Hi, we want to add a cordless tracked pool cleaning robot to the web shop. Our customers own private pools of up to 250 m² and 2.5 m deep. They want the floor, walls and waterline clean without a cable or hose in the water. Plan for 20,000 a year. One charge should give 2.5 hours of cleaning. The label will say 21.6 V, 116 W and IP68, and it has to charge from our existing charger (25.6 V, 2 A, two-pole M8 plug). It should move at least 200 litres of water a minute, catch dirt down to 0.2 mm and hold at least 3.5 litres of it.

People lift it out by hand, so keep it under 12 kg dry. When it comes out full of water, the handle sees 150 N. It has to fit our carton insert, which means no more than 550 mm long, 450 wide and 270 high. It lives in chlorinated or salt water and then dries in full sun. Emptying the dirt should need no tools. Children are around pools, so fingers mustn't reach the pump.

We sell online only, so every unit goes through a parcel network. It must survive an 80 cm drop in its carton and arrive ready to switch on. Leaks and dead electrics are what usually come back with this kind of machine. Our returns desk has hand tools and no soldering bench, and must be able to swap whatever has failed and send the robot out again.

---

**What the pool and the parcel ask**

1. **Load cases.**
   - Coverage: a brush 0.258 m wide must cover a floor of 250 m² in 9,000 s. That takes 250 / (0.258 × 9,000) = 0.11 m/s with no overlap. I aim for 0.17 m/s.
   - Depth: I design for 3 m, which is 30 kPa.
   - Lifting: the robot hangs nose down, so the 150 N pulls along its length.
   - Driving: the hardest case is turning on the spot on dry ground. With 100 N of weight, 362 mm of track on the ground, 345 mm between tracks and friction of 0.6, each track needs 0.6 × 100 × 362 / 4 / 345 = 16 N.

**Scrubbing and driving from two motors**

2. **One gearmotor a side drives both track and brush.** A separate brush motor would sit low in the nose, far below the other electrics. It would need its own sealed housing, another shaft through a wet wall and about 0.4 kg. Instead, the front wheel, 160 mm across over its track, carries a 60-tooth internal gear. One 12-tooth pinion drives it, and a second takes power off to that side's half of the brush.

3. **The ratio of 5 suits both.** The motor turns at 110 rpm and the wheel at 22 rpm, which gives 0.17 m/s at the belt's mid-thickness. The brush turns at 110 rpm, so its fin tips, 48 mm from the axis once fitted, move at 0.55 m/s, three times the travel speed, and scrub.

4. **Torque.** Each motor gives 0.9 N·m, or 4.5 N·m at the wheel before losses. I allot 3 N·m to the track, which is 3 / 0.075 = 40 N against the 16 N needed. The pinion's teeth carry 0.9 / 0.012 = 75 N over 7.6 mm of face. That is 75 / (7.6 × 2 × 0.3) ≈ 16 MPa, about half of acetal's fatigue strength of some 30 MPa.

5. **Running parts work wet, without grease.** Wheels and gears are acetal. The wheels turn on HDPE bushes with 0.3 mm of play, because nylon would take up water and close that gap. The TPU track is moulded about 1 % short, so it needs no tensioner. The estimated 25 N of tension keeps the slack run taut up to 50 N of pull.

**Keeping water out, and repairs simple**

6. **One sealed box holds three motors and the main board.** Separate motor housings would put three eight-core cables and their seals in the water. With one box, the motors send only their shafts through the wall, each through two lip seals. Four leads (battery, charging, button, lights) plug into its cover, so it is leak-tested and swapped as a unit.

7. **The box at 3 m.** Water presses on the cover with 0.03 × 140 × 230 = 970 N, which closes the joint. Sixteen screws squeeze the 3 mm silicone cord to 2.3 mm. Box and cover are ribbed PBT-GF30. The pump motor bolts to a stainless flange that stands in the water and carries its heat away.

8. **The battery has its own welded case.** Twenty-four cells of 3.5 Ah as 6S4P give 21.6 V, 14 Ah and 24 × 3.6 × 3.5 = 302 Wh. At 48 g each they make up 1.15 kg of the pack's 1.25 kg. The case enters through the belly on four screws.

**Moving water and holding dirt**

9. **An axial pump stands upright under a grille on top.** The job is a large flow at low head, which suits a propeller better than a centrifugal wheel. The jet also pushes the tracks against floor or wall. The 76 mm impeller runs in a 78 mm duct at 2,800 rpm. I estimate 230 L/min.

10. **The dirt basket lifts out of the top.** With a hatch in the belly, the owner would have to turn 10 kg over and spill the dirt. Here a latch frees the lid, and the basket comes up by its grip. It holds about 4.1 litres and has some 610 cm² of windows under 180 µm polyester mesh. A silicone flap over the inlet keeps the dirt in. Plates close the gaps round the drives, so the pump draws through the basket.

**Almost weightless, but not floating**

11. **The hull floods.** Sealed, its roughly 13 litres would lift more than the robot's 10 kg, and it would never sink. Six foam floats and a steel bar low at the rear trim it to an estimated 0.8 N in water. Two of the floats fill room in the side frames.

**Shell, handle and shipping**

12. **Shell, lid, handle, grille and side plates are ASA,** which stands sun better than ABS. The hull and the rear cylinder are ABS. Walls of mostly 2 to 3 mm keep the mass down. Steel is kept to shafts, pump flange, ballast, springs, fasteners and bought parts.

13. **The handle is a loop behind the shell,** held by four 4.2 mm screws, each taking 150 / 4 = 38 N across its axis. The pull acts 16 mm above their seats, which adds up to 150 × 16 / 37 / 2 = 32 N of tension in two of them. The shell sits on six hull posts, screwed from below.

14. **Heavy units are screwed, not clipped,** because of the parcel drop.

**Making 20,000 a year**

- Injection moulding: hull, shell, lid, wheels, gears, frames, basket, box, tracks and brush sleeves. Walls need draft, and side holes need slides. One mould of each is enough: at a minute a piece, even four pinions a robot take 4 × 20,000 / 60 = 1,333 hours a year.
- Drive flanges: moulded, then bored for bearing and seals.
- Pump flange: investment cast 316, with its sealing faces and bores turned.
- Brush shafts: turned 316 bar. Brush tubes: sawn PVC pipe. Ballast: sawn 316 flat bar.
- Mesh: die cut, then welded into the basket.
- Box gasket and flaps: pressed silicone and EPDM. Latch spring: coiled 304 wire. Boards: FR4, etched and reflowed.
- Floats: moulded closed-cell foam. The two in the side frames are cut from 40 mm sheet.
- Bought: motors, battery pack, seals, bearings, connectors, glands, switch and screws.

**Assembly**

1. Fit guide strips, drain flaps, rear cylinder with ballast, battery, brush support and three of the floats to the hull. The fourth is glued under the shell, and the last two are pushed onto pegs in the side frames, since glue doesn't hold on polypropylene.
2. Build the motor box, close it and leak-test it.
3. Lower it in, screw it down, and add gear plates and basket.
4. Hold the complete shell over the hull, connect the four plugs, lower the shell and screw it from below.
5. Hang the brush halves between the side frames. Add pinions, bushes and wheels, stretch the tracks on, then screw on the side plates and clip in the caps.

For service, the shell comes off to reach any plug. Both track sides and the brush must come off first, because the brush covers the two front shell screws. That also frees the motor box, whose shafts pass through the side frames.

**Check against the brief**

- Size: met, 491 × 404 × 238 mm against 550 × 450 × 270.
- Mass under 12 kg: met on an estimate of 10 kg, to be weighed.
- 250 m²: met on paper for the floor. 0.17 × 0.258 × 9,000 = 395 m². A pool of 12.5 × 20 m has another 65 × 2.5 = 160 m² of wall, so floor and walls together need a second charge, which the buyer has yet to accept.
- 2.5 hours: not shown yet. 302 / 116 = 2.6 h at full power and nominal capacity. Cells of 2.6 Ah in the same size would hold 225 Wh and stop after 1.9 h. With only 4% to spare, the run is to be timed, and aged cells will need a slower pump, which may fall below 200 L/min. Either the pack gets more cells, or the buyer must say how worn it may be at 2.5 hours.
- 21.6 V: met, 6 × 3.6. The 116 W are to be measured: (3.5 + 2 × 0.8) × 21.6 = 110 W for the motors leaves 6 W. The charger's plug fits, but its 25.6 V is 0.4 V above the full pack. The diode in the charging line should drop that, which is to be tested. Its drop shrinks as the current fades, and overcharged cells can catch fire, so a transistor on the main board cuts the charge off at 25.2 V, until the charger is unplugged. The charger itself feeds the monitor that drives it, so this also works while the robot is switched off. A full charge takes over 7 hours.
- 200 L/min: to be tested.
- Dirt: met on volume and mesh, 4.1 litres against 3.5 and 180 µm against 200. Joints of 0.3 to 0.5 mm let such grit past the basket, so they need soft lips. What still slips past is to be tested.
- Walls and waterline: walls to be tested, waterline missed on paper, and the largest risk. The flow through 3,800 mm² of grille slots gives about 1,000 × 0.00383² / 0.0038 = 4 N. Wet tile may give friction of only 0.3, which holds 0.3 × 4 = 1.2 N. Without the floats in the side frames the robot would weigh 5 N in water, too much for that grip. Their 0.5 litres, at 0.15 kg per litre, lift 0.5 × 0.85 × 9.8 = 4.2 N and leave 0.8 N, so that it still sinks in a salt pool, which lifts it by about 0.3 N more. Sand in the basket eats into the small margin, and how much the suction under the belly adds isn't known. The two floats get their final size on a robot weighed in water, to leave between 0.5 and 1 N, and its trim is checked there too. The waterline is missed on paper: brushing it lifts some 30 mm of nose out, where the tracks alone add 0.06 × 9.8 = 0.6 N, and only 1.2 − 0.8 = 0.4 N is left. It takes a faster jet or a tread with more grip.
- IP68 at 2.5 m: to be tested on every sealed unit.
- Chlorine, salt and sun: to be tested, first on the ABS rear cylinder and the 304 latch spring. 304 pits in salt water, so the spring must become 316; ABS that fades must become ASA.
- 150 N at the handle: the screws are lightly loaded, with 38 / (4.2 × 2.5) = 4 MPa on their holes against ASA's 40; loop and shell to be tested.
- Carton drop: to be tested. At 50 g the 1.25 kg pack would put some 58 MPa into the belly cover's screw ears, too much for ABS. So a block of EPP foam, 80 × 160 mm and 17.5 mm thick, must lie in the carton between the tracks and support the belly under the pack. It isn't in the model yet, and the buyer's insert must take it. At 302 Wh the parcel also travels as dangerous goods, which the buyer's carrier must agree to, returns included.
- Emptying without tools: met, by latch, grip and sliding cover.
- Fingers: met, with grille slots under 5 mm wide against a small child's test finger of 5.6 mm. No switch stops the pump when the lid is open, so with the basket out the guard bars on the box cover must keep fingers away by themselves. They stand at 48 places round the duct's mouth, three of which the duct's posts take, and leave gaps of 2π × 45 / 48 − 1.8 = 4 mm. With 24 places the gaps would be about 10 mm, which a small child's finger could pass. The bars end 48 mm from the pump's axis, just clear of the flange of the battery's socket. They may cost some flow.
- Repair with hand tools: to be tested. No swap needs soldering. Every one under the shell starts with the side plates, so each is held by four screws driven from outside. Barbs couldn't be reached there and might break. The wheel caps do clip in with square barbs, and must be levered off for the same swaps, so the returns desk needs spare caps.

design.py (build123d, millimetres) builds the pieces and their assembly, and ends with product, the parts list, where each made piece names the folder of its shop programs. Its other words: bodies: what moves as one, the first standing still; joins: how the copies of a body hold; joints: a tree, each at 0 in the pose drawn; stops: copies that meet at the end of a range; couples: gears, screws, belts and cables; rolls: how it runs on the floor; springs: their two ends; cables: drawn only; order: each copy with the way it comes from, and how far; show: about six seconds of the product at work; along: threaded on before the wire is fixed; yearly: how many are made in a year; spec: the ratings, loads, sizes and flows of such a product; drives: what moves each axis. Part 1 of 4:

FILE: design.py
"""Cordless tracked pool cleaning robot. +x is the roller end, z is up."""

import functools
import math

from build123d import *


UP, DOWN, AHEAD, BACK = (0, 0, 1), (0, 0, -1), (1, 0, 0), (-1, 0, 0)
WALL = 2.5
DRAFT = 1
FINE_DRAFT = 0.6  # ribs, bosses and bores
SHUT_OFF = 5  # where the halves of a mould meet along the pull
CORNER_R, ROOT_R = 1.25, 0.6  # inside corners between walls, and at the roots of ribs

# Thread-forming screws: diameter, length, head diameter, head height
SCREWS = {"large": (4.2, 16, 8, 3.5), "medium": (3.5, 13, 6.6, 2.9), "long": (2.9, 16, 5.5, 2.4), "small": (2.9, 9.5, 5.5, 2.4)}
PILOT = {"large": 3.3, "medium": 2.8, "small": 2.3}
CLEAR = {"large": 4.6, "medium": 3.9, "small": 3.3}
BOSS = {"large": 8.5, "medium": 7.2, "small": 6.2}
MACHINE_SCREW_L, MACHINE_HEADS, WASHER = 8, {3: (5.6, 2.4), 4: (8, 3.1)}, (4.3, 9, 0.8)

# Tracks and wheels. Pieces of a side have their Z outward from the side frame's inner face.
SIDE_Y = 141
LARGE_X, LARGE_R = 165, 80  # over the track's lugs
SMALL_X, SMALL_R = -197, 48
AXLES = ((LARGE_X, LARGE_R), (SMALL_X, SMALL_R))
LUG_H, LUG_FOOT, LUG_TOP, LUGS = 3, 9.5, 7.5, 58
BELT = 3.5
TRACK_Z, LUG_END = (9, 54), 52.5
TOOTH_H, TOOTH_FOOT, TOOTH_TOP, TOOTH_ROWS, TRACK_TEETH = 2.5, 4.4, 3, [(12, 26.6), (31.4, 46)], 93
LARGE_RIM, SMALL_RIM = LARGE_R - LUG_H - BELT, SMALL_R - LUG_H - BELT
STRETCH, HEEL = 1.8, 20  # the track is drawn as moulded, this far inside the rims, which stretch it by 1 % to 25 N; over the angle HEEL it eases out to its fitted runs
LARGE_GROOVES, SMALL_GROOVES = 40, 23
GROOVE_W, GROOVE_DEEP, LAND_Z, LAND_W = 8, 2.8, 29, 3.6  # a land runs between the two rows of teeth, and guides the track both ways
RAKE = math.degrees(math.atan2(LARGE_R - SMALL_R, LARGE_X - SMALL_X))
CENTRES = math.hypot(LARGE_R - SMALL_R, LARGE_X - SMALL_X)
WHEEL_Z, RIM_WALL = (10, 48), 5
WEB_Z, WEB_R, DRUM_R, DECK_Z, HUB_R, HUB_Z = 23, 54, 29, 41.5, 17, 12
SPOKES, RIB, SMALL_SPOKE_Z = 6, 1.8, 22.5
AXLE_D, AXLE_END, AXLE_KEY_Z = 22, 44.3, 10
BUSH_D, BUSH_PLAY, BUSH_FLANGE = 28, 0.3, (8, 11.7)
DISC_R, DISC_PEG_R, DISC_PEG_D = 16.5, 6.3, 2.4
CAP_R, CAP_CREST, CAP_DISH, CAP_CENTRE_R, CAP_RIBS = 66.5, 61, 56, 22, 3
CAP_RIB_W, CAP_RIB_FROM, CAP_BLEND = 10, 27, 2.5
CLIP_R, CLIP_W, CLIP_T, BARB = 18.5, 4.8, 1.8, 0.7
CLIP_TAPER = 3  # each clip widens toward its root, as does the steel that forms its barb

# Ring gear in the large wheel, with one pinion from the motor and one to the roller
MODULE, RING_TEETH, PINION_TEETH, SHIFT, BACKLASH, PRESSURE_ANGLE = 2, 60, 12, 0.3, 0.36, 20
RING_Z, RING_TIP_R, RING_WALL = (11, 19.5), 58.9, 2.2
PINION_Z, PINION_HUB_Z, PINION_HUB_D = (10.6, 18.6), 6, 18
GEAR_RATIO = RING_TEETH / PINION_TEETH
GEAR_CENTRES = MODULE * (RING_TEETH - PINION_TEETH) / 2
MOTOR_ANGLE, ROLLER_ANGLE = 135, -45
MOTOR_X, MOTOR_Z = LARGE_X + GEAR_CENTRES * math.cos(math.radians(MOTOR_ANGLE)), LARGE_R + GEAR_CENTRES * math.sin(math.radians(MOTOR_ANGLE))
ROLLER_X, ROLLER_Z = LARGE_X + GEAR_CENTRES * math.cos(math.radians(ROLLER_ANGLE)), LARGE_R + GEAR_CENTRES * math.sin(math.radians(ROLLER_ANGLE))
SHAFT_D, SHAFT_END = 8, 22
PIN_D, PIN_L, PIN_Z = 2.5, 14, 8  # cross pins
CLIP_GROOVE_D, CLIP_GROOVE_W, CLIP_Z = 6, 0.8, 18.7  # DIN 6799 size 6

# Side frame and side plate
FRAME_WALL, FRAME_RIM, FRAME_INSET, FRAME_EDGE = 3, 8.3, (8, 5.5), 5  # inset from the lugs at the large and the small wheel
ISLAND_X, ISLAND_INSET, ISLAND_TOP = (-140, 80), 15.5, 45.5
FRAME_WELLS, FRAME_CUP = [(-120, 38), (-120, 72), (62, 38), (62, 106)], (176, 122)
FRAME_SEAT, SIDE_BOSS_D = 12.5, 9.5
FRAME_FIT, FRAME_FREE, FRAME_SLOT_W = 0.3, 0.9, 4.8  # the cup beside the pinion locates the frame and the second well clocks it; the other wells are free
FRAME_SLIP = 0.006  # each well is a slot toward the cup, longer by this share of its distance, since hull and frame shrink differently
FRAME_RIBS = (-14, -6, 6, 14)  # from the island to each axle, against the pull of the track
PLATE_INSET, PLATE_RIM, PLATE_BEVEL = 8.5, 49.5, (53, 25)  # the bevel's start and angle
PLATE_CREASE, PLATE_FALL = [(-197, 43, 60.5), (100, 67, 58.7)], 0.045
PLATE_SCREW_X, PLATE_SCREW_INSET, PLATE_CUP = (-103, 45), 26, (7, 11)  # the cup for each screw's head: inside, outside
PLATE_RIB_X, PLATE_REST_D = (-133, -30, 73), 26

# Roller: two halves
FIN_R, FINS, FIN_T, FIN_PITCH, FIN_SLIT = 47, 16, 1.8, 18, 1.2
SLEEVE_Y, SLEEVE_WALL, SLEEVE_STRETCH = (3, 129), 2.6, 1.2  # drawn as moulded; its tube stretches it by 5 %, and the floor then bends each passing fin by 2
TUBE_D, TUBE_WALL, TUBE_Y = 50, 2, (17, 123)
ADAPTER_PLUG, ADAPTER_HUB, ADAPTER_HUB_D, ADAPTER_PIN = 8, 7.5, 14, 5.5
ROLLER_SHAFT_FROM = 0.5
ROLLER_SHAFT_L = SIDE_Y + SHAFT_END - ROLLER_SHAFT_FROM
ROLLER_SHAFT_HOLES = [y - ROLLER_SHAFT_FROM for y in (TUBE_Y[0] - ADAPTER_PIN, TUBE_Y[1] + ADAPTER_PIN, SIDE_Y + PIN_Z)]
ROLLER_SHAFT_GROOVE = SIDE_Y + CLIP_Z - ROLLER_SHAFT_FROM
SHAFT_CHAMFER = 0.5
CARRIER_R, CARRIER_FACE, CARRIER_HOLES, CARRIER_HOLE_D, CARRIER_HOLE_R = 36, -10, 6, 9, 26
CARRIER_HUB_D, CARRIER_HUB_END, CARRIER_SCREW_R = 15.5, 4.5, 15
PLAIN_BUSH = (10, 7.5, 15, 1)  # outside, length, flange, its thickness
SUPPORT_T, SUPPORT_HUB, SUPPORT_HUB_D, SUPPORT_SCREW = 3.6, 9, 14.4, (205, 12)

# Hull: z, rear x, front x, half width
HULL_WALL, HULL_CORNER, HULL_EDGE = 3, 45, 4
HULL_ROWS = [(20, -172, 212, 137), (92, -173.3, 213.3, 138.3), (96, -179, 214.5, 139.4), (104, -182, 215.5, 139.6), (120, -185.3, 220.5, 139.87), (157.5, -193, 222, 140.5)]
FLOOR_Z, HULL_TOP = HULL_ROWS[0][0], HULL_ROWS[-1][0]
FLUTE_PITCH, FLUTE_R, FLUTE_DEEP, FLUTE_TOP, FLUTE_FRONT = 10, 11, 0.9, 141, 40
BAY_R = 54  # round the roller
SLOT_X, SLOT, THROAT_TOP, SEAT_OUT = -38, (27, 155), 47, 5.5
POST_BORE, POST_TOP = 12, 178
SHELL_POSTS = [(x, s * y) for x, y in ((-125, 109), (-45, 115), (186, 84)) for s in (-1, 1)]
BOX_POSTS = [(x, s * y) for x, y in ((-2, 118), (175, 110)) for s in (-1, 1)]
NOSE_SLOT, NOSE_SLOT_FOOT, GEAR_PLATE_LIP = 25, 1.7, 5.9
STRIPS = {"long": ((-31, 92), 13, 170), "short": ((-42, 92), 147, 62)}  # start, heading, length
STRIP_W, STRIP_H, STRIP_PLUGS = 9, 14, {"long": 5, "short": 3}
PLUG_D, PLUG_HEAD, PLUG_H = 3.6, 5, 3  # rubber plugs
DRAIN, DRAIN_SLOTS, DRAIN_FLAP = (-105, 45), (5, 10, 4, 34), (56, 58, 1.5)  # centre; count, pitch, width, length; flap
DRAIN_PLUGS = [(23, y) for y in (-20, 0, 20)]
BASKET_RAILS = [(x, y) for x in (-142, -70) for y in (-60, 60)]

# Rear cylinder: y, centre x, centre z, radius
REAR_ROWS = [(118, -178, 55, 35.5), (130, -180, 54.2, 36.3), (137, -184, 52.6, 37.9), (140.7, -190, 50.8, 39.7)]
REAR_RIB_PITCH, REAR_RIBS, REAR_REACH = 7, 29, -140
REAR_LAND = 1  # each flare ends in a land, not in a feather edge
REAR_SCREWS = [(s * 85, z) for s in (-1, 1) for z in (32, 78)]
BALLAST, BALLAST_X, BALLAST_HOLES, BALLAST_HOLE_D = (150, 14, 6), -195, 130, 4  # trims the weight in water

# Battery
BATTERY_X, BATTERY_CASE, BATTERY_TOP = 96, (78, 158), 82
BELLY_COVER, BELLY_EARS = (87, 170), [(x, y) for x in (-29, 29) for y in (-93, 93)]
CELL_D, CELL_L, CELLS = 18.4, 65, (8, 3)
BATTERY_PAD = (60, 142, 4, 3)
LEAD_BAY, LEAD_BAY_AT, LEAD_BAY_TOP = 28, (44, -56), 46  # a square bay behind the case; the gland stands on it, and passes through the floor with it
LEAD_D, WIRES_D = 5, 4  # leads in the water, and bundles of wires in the box

# Sealed motor box
BOX_X, BOX_Y, BOX_CORNER, BOX_WALL = (18, 158), 115, 12, 3
BOX_FLOOR, BOX_FLANGE, BOX_RIM, FLANGE_W, BOX_SCREW_OUT = 87, (141, 144), 146.3, 11.5, 7.5
GASKET_D, GASKET_OUT, GASKET_GROOVE = 3, 0.7, 3.8
BOX_SCREW_X, BOX_SCREW_Y = (56, 96), (-66, -22, 22, 66)
COLLAR_Y, COLLAR_D, COLLAR_BORE, COLLAR_SCREW = 124, 48, 40, 18.5
ORING, ORING_SEAT_D, ORING_ROOM, SPIGOT_L = (39, 2.5), 43.6, 3.2, 9  # squeezed by 20 % between the drive's spigot and the collar
ORING_LEAD_IN, ORING_LEAD_ANGLE = 2, 20  # with rounded edges, to ISO 3601-2
GEARMOTOR_D, GEARHEAD_L, GEARMOTOR_L, GEARMOTOR_PCD, GEARMOTOR_BOSS = 36, 39.5, 80, 28, (16, 2)
SEAL_D, SEAL_W, NOSE_D = 16, 5, 21.5  # lip seals 8 x 16 x 5, ball bearing 688
NOSE_SHOULDER, BEARING_LAND, SHAFT_INSIDE, MOTOR_TAPS = 5, 10.6, 20, 7
COVER_TOP = BOX_RIM + BOX_WALL
GLANDS = {"battery": (12, 8, 22, 15, 4), "panel": (8, 6, 15, 11, 2.8)}  # thread, its length, height, across flats, height of the nut
COUPLINGS = {"battery": (46, -56, 180), "charge": (46, 92, 180), "switch": (46, -92, 180), "panel": (95, -92, 0)}  # M12 sockets in the cover: x, y, heading of the angled plug
COUPLING_D, COUPLING_FACE, COUPLING_TAIL, COUPLING_NUT, MATE_D, MATE_L = 16, 4, 15, (19, 3), 12, 8.5
COUPLING_FLANGE, COUPLING_RING, COUPLING_GROOVE = 23, (16, 2), (2.6, 1.5)
PLUG_RISE, PLUG_ARM, PLUG_CUP, PLUG_RING_TOP, LEAD_CLIP_X = 22, 26, 10, 13, 3.5
ELECTRODES = [(136, -46), (136, 0)]
BOARD_AT, BOARD, BOARD_HOLES, BOARD_T, BOARD_CORNER = (66, 72, 99), (84, 72), [(x, y) for x in (-38, 38) for y in (-32, 32)], 1.6, 2
SOCKETS = {"battery": (-28, -18), "charge": (-28, 12), "switch": (-37, -5), "panel": (-24, -31), "pump": (2, -30), "left motor": (37, -14), "right motor": (37, 14), "electrodes": (24, 31)}
PLUG_TOP = {**dict.fromkeys(("battery", "pump"), 16.5), **dict.fromkeys(("charge", "left motor", "right motor"), 10), **dict.fromkeys(("switch", "panel", "electrodes"), 8)}  # JST VH, XH and PH, mated
DESICCANT_AT, DESICCANT = (69, -72), (32, 26, 7)

# Pump
PUMP_X, PUMP_FACE, PUMP_D, PUMP_L, PUMP_PCD, PUMP_BOSS, PUMP_SHAFT = 68, 162, 57, 65, 38.9, (25, 2), 32
PUMP_FLANGE_D, PUMP_FLANGE_T, PUMP_SPIGOT_D, PUMP_FLAT, PUMP_LIP = 65, 6.5, 49.6, 23.3, 4
PUMP_SEAL_Z, PUMP_RING, PUMP_RING_GROOVE, PUMP_SCREW_L = 3.2, (55, 2.5), (3.3, 1.9), 12
IMPELLER_D, IMPELLER_HUB, IMPELLER_H, BLADES, BLADE_RISE, BLADE_T, SHAFT_FLAT = 76, 24, 15, 4, 6, 2.2, 3
DUCT_Z, DUCT_BORE, DUCT_MOUTH, DUCT_EAR_R, DUCT_EAR, VANES = (174, 213), 78, 90, 51, 14, 5
DUCT_NECK, DUCT_LAP = 81.2, 1.4  # its neck stands in the shell, and a shoulder under the neck laps the gap
GUARD_R, GUARD_BARS = (45, 48), 48  # gaps of 4, too narrow for a child's finger
DUCT_POSTS = [(PUMP_X + DUCT_EAR_R * math.cos(math.radians(a)), DUCT_EAR_R * math.sin(math.radians(a))) for a in (-60, 60, 180)]

# Shell: half plans from the rear to the nose, at its foot and at its shoulder, and the share of the way between them at each height
SHELL_FOOT = [(-206, 0), (-204, 55), (-197, 99), (-184.5, 130.5), (-164, 147), (-125, 152), (-50, 151), (30, 150), (110, 148), (170, 146), (207, 137), (231, 115), (241, 70), (245, 0)]
SHELL_TOP = [(-196, 0), (-193, 50), (-187, 88), (-176, 113), (-156, 125), (-120, 128), (-50, 131), (30, 134), (95, 131), (140, 125), (168, 113), (186, 92), (194, 55), (197, 0)]
SHELL_RISE = [(141, -0.03), (153, 0.02), (165, 0.12), (177, 0.31), (189, 0.53), (201, 0.76), (213, 1), (225, 1.25)]
SHELL_EDGE_Z, SHELL_EDGE_RISE, SHOULDER_R = 149, 1 / 40, 6
SHELL_LAP, SHELL_LAP_SHARE = 1.4, 0.05  # a step inside the skirt that laps the hull's flange, and the share at its height
SHELL_BLEND = 1  # its inside corners
CREASE = [(-123, 145.1), (-66, 146.4)]  # x, y: the handle's lower edge runs on along the flank, and fades
GATE_LAND = (-131, 152.2, 148, 11)  # x, y, top, length of a flat on the skirt where the gate is trimmed
SPINE = [(-260, 188), (-180, 205.5), (-100, 214.5), (-20, 219), (60, 221), (140, 221.5), (220, 217), (300, 206)]  # x, z of the top's middle line
CROWN_R = 1200
BAND_EDGE, BAND_CORNER, BAND_T, BAND_SUNK, BAND_DROP = [(30, 228), (48, 205), (83, 205), (96, 193)], 7, 2.3, (1, 4.5), 2
BAND_GATES, BAND_GATE_D, BAND_GATE_ROOM = [(208, 0), (184.8, -112), (184.8, 112)], 2.2, 0.6  # under the band's foot; each vestige stands in a pocket of the shell
LID_PLAN = [(-181, 0), (-180, 45), (-175, 78), (-161, 101), (-138, 113), (-100, 117), (-40, 117), (20, 117), (60, 100), (75, 50), (78, 0)]
COAMING_FOOT = [(-193, 0), (-192, 48), (-186, 82), (-169, 106), (-141, 117), (-100, 119), (-40, 119), (20, 119), (62, 102), (77, 51), (80, 0)]
COAMING, LID_GAP, LID_SKIRT = 6.5, 0.7, 198.5
LEDGE_Z, RECESS_FRONT = 194, 8.8
NOTCH_X, NOTCH_Z, NOTCH_W = -177, 183, (24, 33)
NOTCH_REACH = 2.5  # the pocket runs on under the ledge, for the latch's barbs
GRILLE_FOOT, GRILLE_TOP, GRILLE_Z = (13, 150, 65, 16), (38, 100, 45, 10), (209, 220.5, 241)  # rear x, front x, half width, corner
GRILLE_CREST, GRILLE_CROWN_R, GRILLE_EDGE = (80, 238), 280, 6
GRILLE_CHAMFER, GRILLE_GATE_ROOM = 0.8, 0.3  # its foot clears the round corner of its seat, and its gate the seat's front wall
GRILLE_SLOTS, GRILLE_PITCH, GRILLE_SLOT, GRILLE_SLOT_X = 10, 9.5, 4, (28, 112)
GRILLE_SCREWS, GRILLE_WELL = [(85, -52), (85, 52)], 7  # reached from above, to clear the impeller
VENT_Y, VENT_W, VENT_TOP = 20, 7, 217.5  # through the front wall of the grille's seat and the grille's foot
SWITCH_AT, SWITCH_D, SWITCH_DEPTH, SWITCH_TRAVEL = (-88, -108), 12, 23, 1.5  # under the lid
PORT_AT, PORT_D, PORT_DEPTH, PORT_FACE = (-88, 108), 10, 15, 3  # M8 charging socket

# Handle
HANDLE_FOOT = [(-246, 0), (-245, 40), (-240, 78), (-229, 108), (-208, 128), (-170, 141), (-122, 146), (-80, 147), (-50, 110), (-45, 0)]
HANDLE_TOP = [(-239, 0), (-238, 38), (-234, 70), (-224, 96), (-204, 115), (-168, 127), (-122, 133), (-80, 135), (-50, 100), (-45, 0)]
HANDLE_SEAM, HANDLE_Z, HANDLE_FALL, HANDLE_WALL, HANDLE_RIM, HANDLE_OPEN = -122, (173, 205), 3, 3.3, 9.2, -167
HANDLE_WEB, INSERT_WALL = 2.3, 2.1
HANDLE_SCREWS = [(x, s * y) for x, y in ((-129, 134), (-166, 123.3)) for s in (-1, 1)]
INSERT_SCREWS = [(x, s * y) for x, y in ((-238, 32), (-221.5, 105.5)) for s in (-1, 1)]

# Lid, hinges and latch
HINGE, LID_OPENS, LID_ROLL = (-2.5, 208.5), 100, 9.9
CHANNEL_X, CHANNEL_W, CHANNEL_FALL, CHANNEL_BANK = -145, 52, 1 / 75, 0.2  # the shallow channel along the lid: start, half width, slopes of its floor and its banks
HINGE_W, HINGE_ARM_Y, HINGE_BASE_Y, HINGE_PIN = 7.6, 101.5, 109.5, (3, 14)
HINGE_T, HINGE_FOOT, HINGE_EYE, HINGE_TAIL, PIN_GRIP = 3.7, 10, 3, 4.5, 0.08
HINGE_ARM_SCREWS, HINGE_BASE_SCREWS, HINGE_ARM_SEAT = (-34, -24), (-36, -18), 203.5
LID_RIBS, LID_BEAMS = (-115, -55), [(-25, 92, 202.5), (-18, 94, 203), (-11, 96, 204), (-3, 76, 205)]  # x; x, half length, lower edge
LATCH_X, LATCH_W, LATCH_TOP, LATCH_T, LATCH_LIP = (-189, -160), 34, (206.8, 210.6), 2.2, 202
LATCH_PIVOT, LATCH_OPENS, LATCH_HOOK_W, LATCH_BARB, LATCH_FLOOR = (-176, 199), 22, 22, 1.8, 1.8
SPRING_X, SPRING_D, SPRING_WIRE, SPRING_L, SPRING_FREE, SPRING_COILS = -166, 6, 0.55, 11, 16, 6

# Light and radio capsule behind the band
CAPSULE_X, CAPSULE, CAPSULE_Z, CAPSULE_EAR, CAPSULE_WALL = 185, (30, 70), (164, 187), 42, 2
PANEL, PANEL_Z, PANEL_HOLES, PANEL_LEAD = (23, 62), 181, [(0, -27), (0, 27)], (-14, 173)  # the lead's y, z

# Filter basket
BASKET_X, BASKET_Y, BASKET_Z, BASKET_WALL, BASKET_CORNER = (-159.5, -6.5), 94, (27, LEDGE_Z - WALL), 2, 18
WINDOW_Z, WINDOW_BAR, MESH_T, MESH_LAP = (33, 181), 6, 0.5, 3  # the low sills let it drain as it is lifted
WINDOW_SPAN = {"wide": (141, 4), "narrow": (106, 3)}  # width, panes across
MESH = {kind: (span + 2 * MESH_LAP, WINDOW_Z[1] - WINDOW_Z[0] + 2 * MESH_LAP, 3, MESH_T) for kind, (span, _) in WINDOW_SPAN.items()}
CHIMNEY_TOP, INLET, INLET_FLAP = 54, (23, 150), (38, 160, 1.5)
INLET_PLUGS = [(-12.5, y) for y in (-60, -20, 20, 60)]
BASKET_MIDDLE, RAIL_L, RAIL_W, RAIL_T, RAIL_PLAY = sum(BASKET_X) / 2, 116, 3, 2.4, 0.3  # the cover slides onto two rails from the rear
COVER_T, COVER_GAP, COVER_LUGS, COVER_LUG_W = 2.2, 0.3, (-42, -13, 13, 42), 14  # it fills the opening in the shell's ledge, so that the pump draws through the basket
COVER_SKIRT, COVER_CATCH, COVER_CROWN = BASKET_Y + RAIL_W + RAIL_PLAY, BASKET_Z[1] - RAIL_T - 0.1, 0.9
DETENT_X, DETENT = -27.5, 0.5
BASKET_GRIP = (9, 45, 16.5)  # half width, half length, height

# Floats
SIDE_FLOAT, FLOAT_PEG = (12, 140, 81, 133, 32, 86), 46
NOSE_FLOAT, SUPPORT_BOSS_TOP = (171, 211, -97, 97, 103.5, CAPSULE_Z[0] - 1), 112  # shut in between the hull and the capsule
TOP_FLOAT = (90, 168, -104, 104, 180, GRILLE_Z[0] - WALL)  # under the grille's seat
FRAME_FLOAT = (-96, 38, 57, 22, 40)  # in each side frame: rear x, front x, underside, inset of its sloping top, thickness; with all six the robot weighs some 80 g in water, and rights itself
FRAME_PEGS, FRAME_PEG_D, FRAME_PEG_L = [(-70, 74), (12, 84)], 4, 15  # the frame floats are pushed onto these, as glue doesn't hold on PP


# Features that many pieces share


def tan(angle):
    return math.tan(math.radians(angle))


def polar(r, angle):
    return r * math.cos(math.radians(angle)), r * math.sin(math.radians(angle))


def block(x0, x1, y0, y1, z0, z1):
    return Solid.make_box(x1 - x0, y1 - y0, z1 - z0, Plane((x0, y0, z0)))


def blended(*corners):
    """A face through (x, y), rounded at each corner that is given as (x, y, radius)."""
    face = Face(Wire.make_polygon([corner[:2] for corner in corners]))
    for x, y, radius in (corner for corner in corners if len(corner) > 2):
        face = face.fillet_2d(radius, face.vertices().sort_by_distance((x, y, 0))[:1])
    return face


def turned(*profile):
    """A body of revolution about Z through (r, z) or (r, z, radius)."""
    return Solid.revolve(Plane.XZ * blended(*profile), 360, Axis.Z)


def rod(start, way, d, length, draft=0.0):
    """A round bar that narrows by its draft on its way."""
    plane = Plane(start, z_dir=way)
    return Solid.make_cone(d / 2, d / 2 - length * tan(draft), length, plane) if draft else Solid.make_cylinder(d / 2, length, plane)


def post(x, y, z0, z1, d, draft=FINE_DRAFT):
    """An upright rod, d across at z0."""
    return rod((x, y, z0), (0, 0, z1 - z0), d, abs(z1 - z0), draft)


def pilot(start, way, size, depth):
    """The drafted hole for a thread-forming screw."""
    return rod(start, way, PILOT[size] + min(depth, 15) * tan(FINE_DRAFT), depth, FINE_DRAFT)


def rounded(x0, x1, y0, y1, r, z):
    corners = Wire.make_polygon([(x0, y0, z), (x1, y0, z), (x1, y1, z), (x0, y1, z)])
    return corners.fillet_2d(r, corners.vertices()) if r else corners


def pad(x0, x1, y0, y1, r, z0, z1, draft=DRAFT):
    """A rounded block, as given at z0, that narrows by its draft toward z1."""
    s = abs(z1 - z0) * tan(draft)
    return Solid.make_loft([rounded(x0, x1, y0, y1, r, z0), rounded(x0 + s, x1 - s, y0 + s, y1 - s, r and r - s, z1)], ruled=True)


def across(profile, y0=-200, y1=200):
    """A side view (x, z), drawn out along y."""
    return Solid.extrude(Face(Wire.make_polygon([(x, y0, z) for x, z in profile])), (0, y1 - y0, 0))


def border(faces):
    """The edges round a patch of faces."""
    edges = [edge for face in faces for edge in face.edges()]
    return [edge for edge in edges if edges.count(edge) == 1]


def ring_of(count, shape, start=0.0):
    return [shape.rotate(Axis.Z, start + k * 360 / count) for k in range(count)]


def cut_sheet(width, length, corner, thickness):
    with BuildPart() as sheet:
        with BuildSketch():
            RectangleRounded(width, length, corner)
        extrude(amount=thickness)
    return sheet.part


def plug(x, y, through):
    """A rubber plug that is pulled through a wall."""
    return turned((0, 0), (PLUG_D / 2, 0), (PLUG_D / 2, through), (PLUG_HEAD / 2, through), (PLUG_HEAD / 2, through + 0.6), (1, through + PLUG_H), (0, through + PLUG_H)).moved(Location((x, y, 0)))


def smooth_ring(points, steps, z):
    """A closed cubic spline through points of a plan (x + iy), one edge from each to the next."""
    count = len(points)
    chords = [(points[(k + 1) % count] - points[k]) / steps[k] for k in range(count)]
    ways = chords[:]
    for k in list(range(count)) * 20:  # evens out the curvature at every point
        ways[k] = (steps[k] * (3 * chords[k - 1] - ways[k - 1]) + steps[k - 1] * (3 * chords[k] - ways[(k + 1) % count])) / 2 / (steps[k - 1] + steps[k])
    spans = [(points[k - 1], points[k - 1] + ways[k - 1] * steps[k - 1] / 3, points[k] - ways[k] * steps[k - 1] / 3, points[k]) for k in range(count)]
    return Wire([Edge.make_bezier(*[(p.real, p.imag, z) for p in span]) for span in spans])


def skin(foot, top, rise, inset=0.0, sunk=lambda x: 0):
    """A smooth upright body between two half plans, its surface set in by inset."""
    foot, top = ([complex(*p) for p in half + [(x, -y) for x, y in half[-2:0:-1]]] for half in (foot, top))
    count, rings = len(foot), []
    steps = [abs(foot[(k + 1) % count] - foot[k]) for k in range(count)]
    for i, (z, share) in enumerate(rise):
        (z0, share0), (z1, share1) = rise[max(i - 1, 0)], rise[min(i + 1, len(rise) - 1)]
        plan, points = [a + (b - a) * share for a, b in zip(foot, top)], []
        for k, p in enumerate(plan):
            back, ahead = p - plan[k - 1], plan[(k + 1) % count] - p
            way = back * abs(ahead / back) + ahead * abs(back / ahead)
            inward = -1j * way / abs(way)
            slope = ((top[k] - foot[k]) / inward).real * (share1 - share0) / (z1 - z0)
            points.append(p + inward * ((inset(z) if callable(inset) else inset) + sunk(foot[k].real)) * math.hypot(1, slope))
        rings.append(smooth_ring(points, steps, z))
    return Solid.make_loft(rings, ruled=len(rings) == 2)


def drafted(plan, z0, z1, inset, draft):
    """A plan, set in by inset at z0, that narrows by its draft toward z1."""
    return skin(plan, plan, [(min(z0, z1), 0), (max(z0, z1), 1)], lambda z: inset + abs(z - z0) * tan(draft))


@functools.cache
def crown(drop=0.0):
    """All that lies under the robot's curved top."""
    half, base, sections = 170, 100, []
    for x, z in SPINE:
        edge = z - drop - half**2 / 2 / CROWN_R
        arch = Edge.make_bezier((x, -half, edge), (x, 0, 2 * (z - drop) - edge), (x, half, edge))
        sections.append(Wire([arch, *Wire.make_polygon([(x, half, edge), (x, half, base), (x, -half, base), (x, -half, edge)], close=False).edges()]))
    return Solid.make_loft(sections)


def top_z(x, y):
    """The height of the curved top, near enough to end a boss in its wall."""
    (x0, z0), (x1, z1) = next(pair for pair in zip(SPINE, SPINE[1:]) if x < pair[1][0])
    return z0 + (z1 - z0) * (x - x0) / (x1 - x0) - y**2 / 2 / CROWN_R + 0.3


def wedge(large_r, small_r, z):
    """The outline round both wheels, in the side view."""
    tilt = math.degrees(math.asin((large_r - small_r) / CENTRES))
    large, small = ([Vector(x, y, z) + Vector(*polar(r, RAKE + a)) for a in (-90 - tilt, tip, 90 + tilt)] for x, y, r, tip in ((LARGE_X, LARGE_R, large_r, 0), (SMALL_X, SMALL_R, small_r, 180)))
    return Wire([Edge.make_three_point_arc(*large), Edge.make_line(large[2], small[2]), Edge.make_three_point_arc(*small[::-1]), Edge.make_line(small[0], large[0])])


def upper_run(x, inset):
    """The height of the track's upper run, less inset."""
    return SMALL_R + (SMALL_R - inset) / math.cos(math.radians(2 * RAKE)) + (x - SMALL_X) * tan(2 * RAKE)


def gear(teeth, inner_r, outer_r, more):
    """Involute teeth between two radii, thicker by more at the pitch circle; one points along X."""
    pitch_r, pressure = MODULE * teeth / 2, math.radians(PRESSURE_ANGLE)
    base_r, involute = pitch_r * math.cos(pressure), lambda a: math.tan(a) - a
    thick = MODULE * (math.pi / 2 + 2 * SHIFT * math.tan(pressure)) + more
    half = lambda r: math.degrees(thick / 2 / pitch_r + involute(pressure) - involute(math.acos(min(base_r / r, 1))))
    start, edges = max(inner_r, base_r), []
    radii = [start + (outer_r - start) * share for share in (0, 0.15, 0.5, 1)]
    for k in range(teeth):
        a, step = k * 360 / teeth, 360 / teeth
        for way in (-1, 1):
            edges.append(Edge.make_spline([Vector(*polar(r, a + way * half(r))) for r in radii]))
            if start > inner_r:
                edges.append(Edge.make_line(polar(inner_r, a + way * half(start)), polar(start, a + way * half(start))))
        edges.append(Edge.make_three_point_arc(*(polar(outer_r, a + way * half(outer_r)) for way in (-1, 0, 1))))
        edges.append(Edge.make_three_point_arc(*(polar(inner_r, a + b) for b in (half(start), step / 2, step - half(start)))))
    return Face(Wire(edges))


# Tracks, wheels and sides


def track_loop(out):
    """The track's inner face, grown by out, from the front round; the large wheel is at the origin and the small one on -X."""
    wrap = 90 + RAKE
    ray = lambda r, angle: Vector(*polar(r, angle))
    large, small = Vector(0, 0, TRACK_Z[0]), Vector(-CENTRES, 0, TRACK_Z[0])
    large_r, small_r, ease = LARGE_RIM - STRETCH + out, SMALL_RIM - STRETCH + out, ray(STRETCH / tan(HEEL / 2), wrap + 90)
    heels = large + ray(large_r, wrap - HEEL), small + ray(small_r, wrap + HEEL)
    run = large + ray(LARGE_RIM + out, wrap) + ease, small + ray(SMALL_RIM + out, wrap) - ease
    edges = [Edge.make_tangent_arc(large + ray(large_r, 0), (0, 1, 0), heels[0]), Edge.make_tangent_arc(heels[0], ray(1, wrap - HEEL + 90), run[0]), Edge.make_line(*run),
             Edge.make_tangent_arc(run[1], ease, heels[1]), Edge.make_tangent_arc(heels[1], ray(1, wrap + HEEL + 90), small + ray(small_r, 180))]
    return Wire(edges + [edge.mirror(Plane.XZ) for edge in edges[::-1]])


def along_track(count, start=0.0):
    """Places at even steps on the track's inner face, X pointing out of the loop."""
    middle, places = track_loop(BELT / 2), []
    for share in ((k + start) / count for k in range(count)):
        out = middle.tangent_at(share).cross(Vector(UP))
        at = middle.position_at(share) - out * BELT / 2
        places.append(Location((at.X, at.Y), math.degrees(math.atan2(out.Y, out.X))))
    return places


def make_track():
    root = 0.5
    with BuildPart() as track:
        extrude(Face(track_loop(BELT), [track_loop(0)]), amount=TRACK_Z[1] - TRACK_Z[0], dir=UP)
        with BuildSketch(Plane.XY.offset(TRACK_Z[0])):  # cross lugs
            with Locations(*along_track(LUGS)):
                Polygon((BELT - root, -LUG_FOOT / 2), (BELT + LUG_H, -LUG_TOP / 2), (BELT + LUG_H, LUG_TOP / 2), (BELT - root, LUG_FOOT / 2), align=None)
        extrude(amount=LUG_END - TRACK_Z[0])
        for row, (z0, z1) in enumerate(TOOTH_ROWS):
            with BuildSketch(Plane.XY.offset(z0)):  # two staggered rows of driving teeth
                with Locations(*along_track(TRACK_TEETH, row / 2)):
                    Polygon((root, TOOTH_FOOT / 2), (-TOOTH_H, TOOTH_TOP / 2), (-TOOTH_H, -TOOTH_TOP / 2), (root, -TOOTH_FOOT / 2), align=None)
            extrude(amount=z1 - z0)
    return track.part


def wheel_grooves(rim, count):
    """Two staggered rows of grooves for the track's teeth, from the land to each face of the wheel."""
    grooves = []
    for way, face in zip((-1, 1), WHEEL_Z):
        start, ends = LAND_Z + way * LAND_W / 2, []
        for z in (start, face + way):
            s = abs(z - start) * tan(FINE_DRAFT)
            floor, w = rim - GROOVE_DEEP - s, GROOVE_W / 2 + s
            ends.append(Wire.make_polygon([(floor, 1.2 - w, z), (rim + 1, -w, z), (rim + 1, w, z), (floor, w - 1.2, z)]))
        grooves += ring_of(count, Solid.make_loft(ends, ruled=True), (way > 0) * 180 / count)
    return grooves


def wheel_tread(rim):
    """The rim's half section from its outer face to its inner one: crowned at the land."""
    return [(rim - abs(z - LAND_Z) * tan(FINE_DRAFT), z) for z in (WHEEL_Z[1], LAND_Z, WHEEL_Z[0])]


def wheel_hub():
    """The hub's half section, from the deck's underside round to its top."""
    bore, s = (BUSH_D + BUSH_PLAY) / 2, (DECK_Z - HUB_Z) * tan(FINE_DRAFT)
    return [(HUB_R + s, DECK_Z, CORNER_R), (HUB_R, HUB_Z), (bore + s + 0.5, HUB_Z), (bore + s, HUB_Z + 0.5), (bore, DECK_Z + WALL)]


def make_large_wheel():
    (z0, z1), lean, root_r = WHEEL_Z, tan(FINE_DRAFT), MODULE * (RING_TEETH / 2 + 1.25 + SHIFT)
    inner, web, small, wide = LARGE_RIM - RIM_WALL, RING_Z[1], CORNER_R, CORNER_R + WALL
    with BuildPart() as wheel:
        with BuildSketch(Plane.XZ):
            add(blended(*wheel_hub(), (DRUM_R + WALL, DECK_Z + WALL, wide), (DRUM_R + WALL + 0.5, WEB_Z + WALL, small), (WEB_R + 1, WEB_Z + WALL, wide), (WEB_R + 4.5, web + WALL, small), (inner, web + WALL, small),
                        (inner + (z1 - web) * lean, z1), *wheel_tread(LARGE_RIM), (inner + (web - z0) * lean, z0), (inner, web, small), (root_r + RING_WALL + 0.1, web, small),
                        (root_r + RING_WALL, RING_Z[0]), (RING_TIP_R - 1, RING_Z[0]), (RING_TIP_R - 1, web), (WEB_R + 3.5, web), (WEB_R, WEB_Z, small), (DRUM_R + 0.5, WEB_Z, wide), (DRUM_R, DECK_Z, small)))
        revolve(axis=Axis.Z)
        spoke = across([(DRUM_R - 3, z1), (DRUM_R - 3, DECK_Z + 1), (DRUM_R + 1.2, DECK_Z), (DRUM_R + 1.8, WEB_Z + 1.5), (WEB_R + 0.5, WEB_Z + 1.2), (WEB_R + 4, web + 1.2), (inner + 1.2, web + 1.2), (inner + 1.2, z1)])
        add(ring_of(SPOKES, spoke & pad(DRUM_R - 3, LARGE_RIM, -RIB / 2 - 0.3, RIB / 2 + 0.3, 1, web, z1, FINE_DRAFT)))
        fillet([edge for edge in wheel.edges(Select.NEW) if edge.center().Z < z1 - 1], ROOT_R)
        with BuildSketch(Plane.XY.offset(RING_Z[0])):  # the ring gear, round the hub, which runs on the bush's flange
            add(gear(RING_TEETH, RING_TIP_R, root_r, BACKLASH / 2))
            Circle(DRUM_R, mode=Mode.SUBTRACT)
        extrude(amount=RING_Z[1] - RING_Z[0], dir=UP, mode=Mode.SUBTRACT)
        add(wheel_grooves(LARGE_RIM, LARGE_GROOVES), mode=Mode.SUBTRACT)
        with PolarLocations((DRUM_R + WALL + WEB_R) / 2, SPOKES, 180 / SPOKES):  # windows that let the water out
            with Locations((0, 0, WEB_Z + 1)):
                Cylinder(8, 2 * WALL, mode=Mode.SUBTRACT)
        add(ring_of(CAP_RIBS, block(CLIP_R - 0.9, CLIP_R + CLIP_T + 0.1, -CLIP_W / 2 - 0.4, CLIP_W / 2 + 0.4, DECK_Z - 1, z1), 180), mode=Mode.SUBTRACT)  # for the cap's clips
    return wheel.part


def make_small_wheel():
    (z0, z1), lean, inner = WHEEL_Z, tan(FINE_DRAFT), SMALL_RIM - RIM_WALL
    with BuildPart() as wheel:
        with BuildSketch(Plane.XZ):
            add(blended(*wheel_hub(), (inner, DECK_Z + WALL, CORNER_R), (inner + 0.5, z1), *wheel_tread(SMALL_RIM), (inner, z0), (inner - (DECK_Z - z0) * lean, DECK_Z, CORNER_R)))
        revolve(axis=Axis.Z)
        add(ring_of(SPOKES, pad(HUB_R - 1, inner + 0.6, -RIB / 2 - 0.2, RIB / 2 + 0.2, 0, DECK_Z + 1, SMALL_SPOKE_Z, FINE_DRAFT)))
        fillet(wheel.edges(Select.NEW), ROOT_R)
        add(wheel_grooves(SMALL_RIM, SMALL_GROOVES), mode=Mode.SUBTRACT)
        with PolarLocations((HUB_R + inner) / 2, SPOKES, 180 / SPOKES):
            with Locations((0, 0, DECK_Z + 1)):
                Cylinder(5, 2 * WALL, mode=Mode.SUBTRACT)
    return wheel.part


def make_wheel_bush():
    (z0, z1), lean, bore = BUSH_FLANGE, tan(FINE_DRAFT), (AXLE_D + BUSH_PLAY) / 2
    with BuildPart() as bush:
        with BuildSketch(Plane.XZ):
            Polygon((bore, AXLE_END), (bore + (AXLE_END - z0) * lean, z0), (HUB_R, z0), (HUB_R - 0.1, z1), (BUSH_D / 2 + (AXLE_END - 0.3 - z1) * lean, z1), (BUSH_D / 2, AXLE_END - 0.3), (BUSH_D / 2 - 0.3, AXLE_END), align=None)
        revolve(axis=Axis.Z)
        add(ring_of(4, block(0, HUB_R + 1, -1.3, 1.3, z0, AXLE_KEY_Z)), mode=Mode.SUBTRACT)  # keyed to the axle's gussets
    return bush.part


def make_wheel_disc():
    with BuildPart() as disc:
        Cylinder(DISC_R, WALL, align=(Align.CENTER, Align.CENTER, Align.MIN))
        with Locations((DISC_PEG_R, 0), (-DISC_PEG_R, 0)):
            Cylinder(DISC_PEG_D / 2, 2, align=(Align.CENTER, Align.CENTER, Align.MAX))
        Hole(CLEAR["large"] / 2)
    return disc.part


def cap_body(inset):
    """The wheel cap as a solid: rounded rim, dish, centre disc and three rounded ribs."""
    crest, dish, edge = CAP_CREST - inset, CAP_DISH - inset, CAP_R - inset
    blends = {(CAP_R - 5 - inset / 3, crest): CAP_BLEND - inset, (CAP_R - 7 + inset / 3, crest): CAP_BLEND - inset, (CAP_R - 12 + inset / 3, dish): 2 * CAP_BLEND + inset}
    corners = [(0, WHEEL_Z[1] - inset), (edge, WHEEL_Z[1] - inset), (edge - 0.2, dish + 1 + inset / 2), *blends,
               (CAP_CENTRE_R + 1.5, dish + 1), (CAP_CENTRE_R + 1, dish + 0.4), (CAP_CENTRE_R, dish + 0.4), (CAP_CENTRE_R - 0.6, dish + 1.8), (0, dish + 2.6)]
    section = Face(Wire.make_polygon([(r, 0, z) for r, z in corners]))
    for (r, z), radius in blends.items():
        section = section.fillet_2d(radius, section.vertices().sort_by_distance((r, 0, z))[:1])
    w, x0, x1 = CAP_RIB_W / 2 + 0.6 - inset / 2, CAP_RIB_FROM + inset / 2, CAP_R - 6.5
    ridge = Solid.make_loft([rounded(x0, x1, -w, w, 0, dish - 0.3), rounded(x0 + 5, x1, 3.8 - w, w - 3.8, 0, crest - 0.4)], ruled=True)
    ridge = ridge.fillet(CAP_BLEND + 0.5 - inset, [edge for edge in ridge.edges() if edge.center().Z > dish and edge.center().X < x1 - 1])
    return Solid.revolve(section, 360, Axis.Z).fuse(*ring_of(CAP_RIBS, ridge))


def cap_clip_window():
    """The steel that forms a clip's barb, and leaves a notch at the edge of the centre disc."""
    back, w, catch = CLIP_R + CLIP_T, CLIP_W / 2 + 0.1, DECK_Z - 0.1
    return pad(back, back + BARB + 0.2, -w, w, 0, catch, CAP_CREST, -CLIP_TAPER) & pad(back, CAP_R, -2 * w, 2 * w, 0, catch, CAP_CREST, -FINE_DRAFT)


def make_wheel_cap():
    back, catch = CLIP_R + CLIP_T, DECK_Z - 0.1
    with BuildPart() as cap:
        add(cap_body(0))
        add(cap_body(WALL - 0.3), mode=Mode.SUBTRACT)
        clip = across([(CLIP_R - 0.6, CAP_DISH + 1), (CLIP_R, catch - 3), (back - 0.5, catch - 3), (back + BARB, catch - 0.6), (back + BARB, catch), (back, catch), (back, CAP_DISH + 1)])
        tip = CLIP_W / 2 - 3 * tan(CLIP_TAPER)
        clip &= pad(0, CAP_R, -tip, tip, 0, catch - 3, CAP_CREST, -CLIP_TAPER)
        add(ring_of(CAP_RIBS, clip, 180))
        add(ring_of(CAP_RIBS, cap_clip_window(), 180), mode=Mode.SUBTRACT)
    return cap.part


def make_pinion():
    pitch_r = MODULE * PINION_TEETH / 2
    with BuildPart() as pinion:
        extrude(gear(PINION_TEETH, pitch_r - MODULE * (1.25 - SHIFT), pitch_r + MODULE * (1 + SHIFT), -BACKLASH / 2).moved(Location((0, 0, PINION_Z[0]))), amount=PINION_Z[1] - PINION_Z[0], dir=(0, 0, 1))
        add(post(0, 0, PINION_Z[0], PINION_HUB_Z, PINION_HUB_D))
        add(turned((SHAFT_D / 2 + 2.6, PINION_Z[1]), (SHAFT_D / 2 + 2.7, PIN_Z + 3.5), (SHAFT_D / 2 + 4.1, PIN_Z + 3.5), (SHAFT_D / 2 + 4.2, PINION_Z[1])), mode=Mode.SUBTRACT)  # cored between hub and rim
        Hole(SHAFT_D / 2 + 0.05)
        add(block(-PIN_L / 2 - 0.3, PIN_L / 2 + 0.3, -PIN_D / 2 - 0.05, PIN_D / 2 + 0.05, 0, PIN_Z + PIN_D / 2), mode=Mode.SUBTRACT)  # seat of the cross pin
    return pinion.part


def frame_pan(inset, top):
    """The side frame's shallow pan, set in from its inner face and its rim."""
    large, small = LARGE_R - FRAME_INSET[0] - inset * WALL / FRAME_WALL, SMALL_R - FRAME_INSET[1] - inset * WALL / FRAME_WALL
    s = (top - inset) * tan(2 * DRAFT)
    pan = Solid.make_loft([wedge(large - s, small - s, inset), wedge(large, small, top)], ruled=True)
    return pan.fillet(FRAME_EDGE - inset, pan.faces().sort_by(Axis.Z)[0].edges())


def frame_slot(x, y, z0, z1, w, draft):
    """An upright slot at a screw well, w wide at z0, that points at the cup."""
    way, ends = Vector(*FRAME_CUP) - Vector(x, y), []
    half = FRAME_SLIP * way.length / 2
    for z in (z0, z1):
        r = w / 2 - abs(z - z0) * tan(draft)
        front, rear = (Edge.make_three_point_arc((s * half, -s * r), (s * (half + r), 0), (s * half, s * r)) for s in (1, -1))
        ends.append(Plane((x, y, z), x_dir=way, z_dir=UP) * Wire([front, Edge.make_line(front @ 1, rear @ 0), rear, Edge.make_line(rear @ 1, front @ 0)]))
    return Solid.make_loft(ends, ruled=True)


def frame_bulges(inset, foot):
    """What stands out of the pan: the island between the wheels with its screw wells, two axles and a screw cup."""
    ends = []
    for z in (foot, ISLAND_TOP - inset):
        s = inset + z * tan(DRAFT)
        x0, x1, low = ISLAND_X[0] + s, ISLAND_X[1] - s, ISLAND_INSET + s
        corners = Wire.make_polygon([(x0, low, z), (x1, low, z), (x1, upper_run(x1, low), z), (x0, upper_run(x0, low), z)])
        ends.append(corners.fillet_2d(8 - s, corners.vertices()))
    wells = [frame_slot(x, y, FRAME_SEAT + WALL - inset, ISLAND_TOP + 1, SCREWS["large"][2] + 3 + 2 * inset, -DRAFT) for x, y in FRAME_WELLS]
    island = Solid.make_loft(ends, ruled=True).cut(*wells)
    island = island.fillet(CORNER_R + WALL - inset, island.faces().sort_by(Axis.Z)[-1].edges())
    axles = [post(x, y, AXLE_END - inset, foot, AXLE_D - 2 * inset, -FINE_DRAFT) for x, y in AXLES]
    return [island, *axles, post(*FRAME_CUP, FRAME_SEAT + WALL - inset, foot, SIDE_BOSS_D + FRAME_FIT + 2 * (WALL - inset), -DRAFT)]


PLATE_SCREWS = [(x, y) for x in PLATE_SCREW_X for y in (PLATE_SCREW_INSET, upper_run(x, PLATE_SCREW_INSET))]
CARRIER_SCREWS = [(ROLLER_X + x, ROLLER_Z + y) for x, y in (polar(CARRIER_SCREW_R, ROLLER_ANGLE + a) for a in (-90, 90))]

@functools.cache
def make_right_frame():
    seat = FRAME_SEAT + WALL
    with BuildPart() as frame:
        add(frame_pan(0, FRAME_RIM))
        add(frame_pan(FRAME_WALL, FRAME_RIM + 1), mode=Mode.SUBTRACT)
        add(frame_bulges(0, FRAME_WALL - 1))
        fillet(frame.edges(Select.NEW), CORNER_R)
        with Locations(*AXLES):  # gussets, which also key the bushes
            add(ring_of(4, pad(AXLE_D / 2 - 1, HUB_R - 0.5, -1.2, 1.2, 0, FRAME_WALL - 1, AXLE_KEY_Z, FINE_DRAFT)))
        spans = ((ISLAND_X[1] - 1.5, LARGE_X + 2, LARGE_R), (SMALL_X - 2, ISLAND_X[0] + 1.5, SMALL_R))
        add([pad(x0, x1, y + out - 1.1, y + out + 1.1, 0, FRAME_WALL - 1, BUSH_FLANGE[0], FINE_DRAFT) for x0, x1, y in spans for out in FRAME_RIBS])
        fillet([edge for edge in frame.edges(Select.NEW) if edge.length > 20], ROOT_R)
        add(frame_bulges(WALL, -1), mode=Mode.SUBTRACT)
        add([post(x, y, AXLE_END - 1, AXLE_END - 17, BOSS["large"]) for x, y in AXLES] + [post(x, y, ISLAND_TOP - 1, ISLAND_TOP - 9.5, BOSS["small"] + 0.2) for x, y in PLATE_SCREWS]
            + [post(x, y, ISLAND_TOP - 1, ISLAND_TOP - WALL - FRAME_PEG_L, FRAME_PEG_D) for x, y in FRAME_PEGS])
        for (x, y), play in zip(FRAME_WELLS, (FRAME_FREE, FRAME_FIT, FRAME_FREE, FRAME_FREE)):  # sockets for the hull's bosses
            add(frame_slot(x, y, FRAME_SEAT + 1, FRAME_SEAT - 3, SIDE_BOSS_D + play + 4.2, FINE_DRAFT).cut(frame_slot(x, y, FRAME_SEAT, FRAME_SEAT - 4, SIDE_BOSS_D + play, -DRAFT)))
        add([pilot((x, y, AXLE_END), DOWN, "large", 15) for x, y in AXLES]
            + [post(x + s * DISC_PEG_R, y, AXLE_END, AXLE_END - WALL - 0.1, DISC_PEG_D + 0.2, 0) for x, y in AXLES for s in (-1, 1)]
            + [frame_slot(x, y, seat, FRAME_SEAT, FRAME_SLOT_W, 0) for x, y in FRAME_WELLS] + [post(*FRAME_CUP, seat, FRAME_SEAT, CLEAR["large"], 0)]
            + [post(x, y, 0, FRAME_WALL, CLEAR["small"], 0) for x, y in CARRIER_SCREWS]
            + [post(MOTOR_X, MOTOR_Z, 0, FRAME_WALL, NOSE_D + 0.7, 0), post(ROLLER_X, ROLLER_Z, 0, FRAME_WALL, CARRIER_HUB_D + 0.3, 0)]
            + [pilot((x, y, ISLAND_TOP), DOWN, "small", 7.7) for x, y in PLATE_SCREWS], mode=Mode.SUBTRACT)
    return frame.part


def make_left_frame():
    with BuildPart() as frame:
        add(make_right_frame())
        mirror(about=Plane.XZ, mode=Mode.REPLACE)
    return frame.part


def plate_body(inset, more=0.0):
    """The side plate as a solid, wider all round by more: two facets that meet in a crease, and a third that falls to the rear."""
    large, small, foot, top = LARGE_R - PLATE_INSET - inset + more, SMALL_R - PLATE_INSET - inset + more, PLATE_RIM - inset, CAP_CREST + 2
    bevel = PLATE_BEVEL[0] - inset / 4
    body = Solid.make_loft([wedge(large - s, small - s, z) for z, s in ((foot, 0), (bevel, 0.15), (top, (top - bevel) * tan(PLATE_BEVEL[1])))], ruled=True)
    start, end = (Vector(x, y, z - inset) for x, y, z in PLATE_CREASE)
    for normal in ((end - start).cross(Vector(0, 1, -PLATE_FALL)), (end - start).cross(Vector(0, 1, PLATE_FALL)), Vector(-2.5 * PLATE_FALL, 0, 1)):
        body = body.split(Plane(start, z_dir=normal), Keep.BOTTOM)
    return body


@functools.cache
def make_right_plate():
    root, hole = CAP_CREST, CAP_R + 1
    with BuildPart() as plate:
        add(plate_body(0))
        room = plate_body(WALL - 0.3)
        add(room.fillet(CORNER_R, border(face for face in room.faces() if face.normal_at().Z > 0.9)), mode=Mode.SUBTRACT)
        under = plate_body(1).fuse(block(SMALL_X - PLATE_REST_D, ISLAND_X[1], 0, 2 * LARGE_R, 0, PLATE_RIM))
        wide, ring = plate_body(WALL - 0.3, 10), post(LARGE_X, LARGE_R, PLATE_RIM, root, 2 * hole + 4.2, -DRAFT)
        round_ring = wide.cut(ring).solid()
        add(under.cut(round_ring.fillet(ROOT_R, new_edges(wide, ring, combined=round_ring))) & block(LARGE_X - LARGE_R, LARGE_X + LARGE_R, 0, 2 * LARGE_R, PLATE_RIM, root))
        inside = [pad(x - 0.7, x + 0.7, ISLAND_INSET + 6, upper_run(x, ISLAND_INSET + 6), 0, ISLAND_TOP, root, -FINE_DRAFT) for x in PLATE_RIB_X]
        rest = AXLE_END + WALL + 0.2  # a ring that bears on the idler's disc when the plate rubs along a wall
        inside.append(post(SMALL_X, SMALL_R, rest, root, PLATE_REST_D, -FINE_DRAFT).cut(post(SMALL_X, SMALL_R, rest, root, PLATE_REST_D - 2.6)))
        add([feature & under for feature in inside])
        fillet(plate.edges(Select.NEW), ROOT_R)
        add([post(x, y, ISLAND_TOP, root, PLATE_CUP[1], -FINE_DRAFT) & under for x, y in PLATE_SCREWS])  # cups that stand on the island, for screws from outside
        add([post(x, y, ISLAND_TOP + WALL, root + 1, PLATE_CUP[0], -DRAFT) for x, y in PLATE_SCREWS] + [post(x, y, ISLAND_TOP, ISLAND_TOP + WALL, CLEAR["small"], 0) for x, y in PLATE_SCREWS], mode=Mode.SUBTRACT)
        add(post(LARGE_X, LARGE_R, PLATE_RIM, root, 2 * hole, DRAFT), mode=Mode.SUBTRACT)  # the wheel cap turns in here
    return plate.part


def make_left_plate():
    with BuildPart() as plate:
        add(make_right_plate())
        mirror(about=Plane.XZ, mode=Mode.REPLACE)
    return plate.part


# Roller


def make_roller_shaft():
    r, c, end, groove = SHAFT_D / 2, SHAFT_CHAMFER, ROLLER_SHAFT_L, ROLLER_SHAFT_GROOVE
    with BuildPart() as shaft:
        with BuildSketch(Plane.XZ):
            Polygon((0, 0), (r - c, 0), (r, c), (r, groove), (CLIP_GROOVE_D / 2, groove), (CLIP_GROOVE_D / 2, groove + CLIP_GROOVE_W), (r, groove + CLIP_GROOVE_W), (r, end - c), (r - c, end), (0, end), align=None)
        revolve(axis=Axis.Z)
        with Locations(*[(0, 0, z) for z in ROLLER_SHAFT_HOLES]):
            Cylinder(PIN_D / 2, 2 * SHAFT_D, rotation=(0, 90, 0), mode=Mode.SUBTRACT)
    return shaft.part


def make_roller_tube():
    with BuildPart() as tube:
        with BuildSketch():
            Circle(TUBE_D / 2)
            Circle(TUBE_D / 2 - TUBE_WALL, mode=Mode.SUBTRACT)
        extrude(amount=TUBE_Y[1] - TUBE_Y[0])
    return tube.part


def make_roller_adapter():
    seat, hub, bore = TUBE_D / 2 - TUBE_WALL - 0.02, ADAPTER_HUB_D / 2, SHAFT_D / 2 + 0.05
    with BuildPart() as adapter:
        with BuildSketch(Plane.XZ):
            Polygon((bore, 0), (bore + 0.05, -4), (hub - 0.1, -4), (hub, 0), (seat - WALL - 0.1, 0), (seat - WALL, -ADAPTER_PLUG), (seat - 0.6, -ADAPTER_PLUG), (seat - 0.07, 2 - ADAPTER_PLUG), (seat, 0), (TUBE_D / 2 - 0.2, 0), (TUBE_D / 2 - 0.6, WALL),
                    (hub, WALL), (hub - 0.1, ADAPTER_HUB), (bore + 0.08, ADAPTER_HUB), align=None)
        revolve(axis=Axis.Z)
        add(ring_of(4, pad(hub - 1, seat - 1.5, -RIB / 2, RIB / 2, 0, 1, -4, FINE_DRAFT), 45))
        add(pad(-hub - 1, hub + 1, -PIN_D / 2 - 0.05, PIN_D / 2 + 0.05, 0, ADAPTER_PIN - PIN_D / 2, ADAPTER_HUB, -FINE_DRAFT), mode=Mode.SUBTRACT)  # seat of the cross pin
        with PolarLocations(14, 4):  # the tube floods and drains through these
            Hole(3)
    return adapter.part


def make_brush_sleeve():
    length, bore, nick = SLEEVE_Y[1] - SLEEVE_Y[0], TUBE_D / 2 - SLEEVE_STRETCH, 8
    root = bore + SLEEVE_WALL
    with BuildPart() as sleeve:
        with BuildSketch():
            Circle(root)
            Circle(bore, mode=Mode.SUBTRACT)
        extrude(amount=length)
        fin = across([(root - 1, 0), (FIN_R, 0), (FIN_R, length - nick), (FIN_R - nick, length), (root - 1, length)], -FIN_T / 2, FIN_T / 2)
        for row in (0, 1):  # the slits of neighbouring fins are staggered
            slits = [block(root + 7, FIN_R + 1, -FIN_T, FIN_T, z - FIN_SLIT / 2, z + FIN_SLIT / 2) for z in range(FIN_PITCH - row * FIN_PITCH // 2, length - nick - 2, FIN_PITCH)]
            add(ring_of(FINS // 2, fin.cut(*slits), row * 360 / FINS))
    return sleeve.part


def make_roller_carrier():
    face, hub = CARRIER_FACE, CARRIER_HUB_D / 2
    with BuildPart() as carrier:
        with BuildSketch(Plane.XZ):
            Polygon((SHAFT_D / 2 + 0.4, face), (CARRIER_R, face), (CARRIER_R - 0.3, face + WALL + 1.5), (CARRIER_R - 2.2, face + WALL + 1.5), (CARRIER_R - 2.6, face + WALL), (hub + 0.1, face + WALL), (hub - 0.05, CARRIER_HUB_END),
                    (PLAIN_BUSH[0] / 2 + 0.4, CARRIER_HUB_END), (PLAIN_BUSH[0] / 2, CARRIER_HUB_END - 0.4), (PLAIN_BUSH[0] / 2, CARRIER_HUB_END - PLAIN_BUSH[1]), (SHAFT_D / 2 + 0.55, CARRIER_HUB_END - PLAIN_BUSH[1]), align=None)
        revolve(axis=Axis.Z)
        add([post(0, s * CARRIER_SCREW_R, face + 1, 0, BOSS["small"] + 0.8) for s in (-1, 1)])
        add([pilot((0, s * CARRIER_SCREW_R, 0), DOWN, "small", 8) for s in (-1, 1)], mode=Mode.SUBTRACT)
        with PolarLocations(CARRIER_HOLE_R, CARRIER_HOLES):
            Hole(CARRIER_HOLE_D / 2)
    return carrier.part
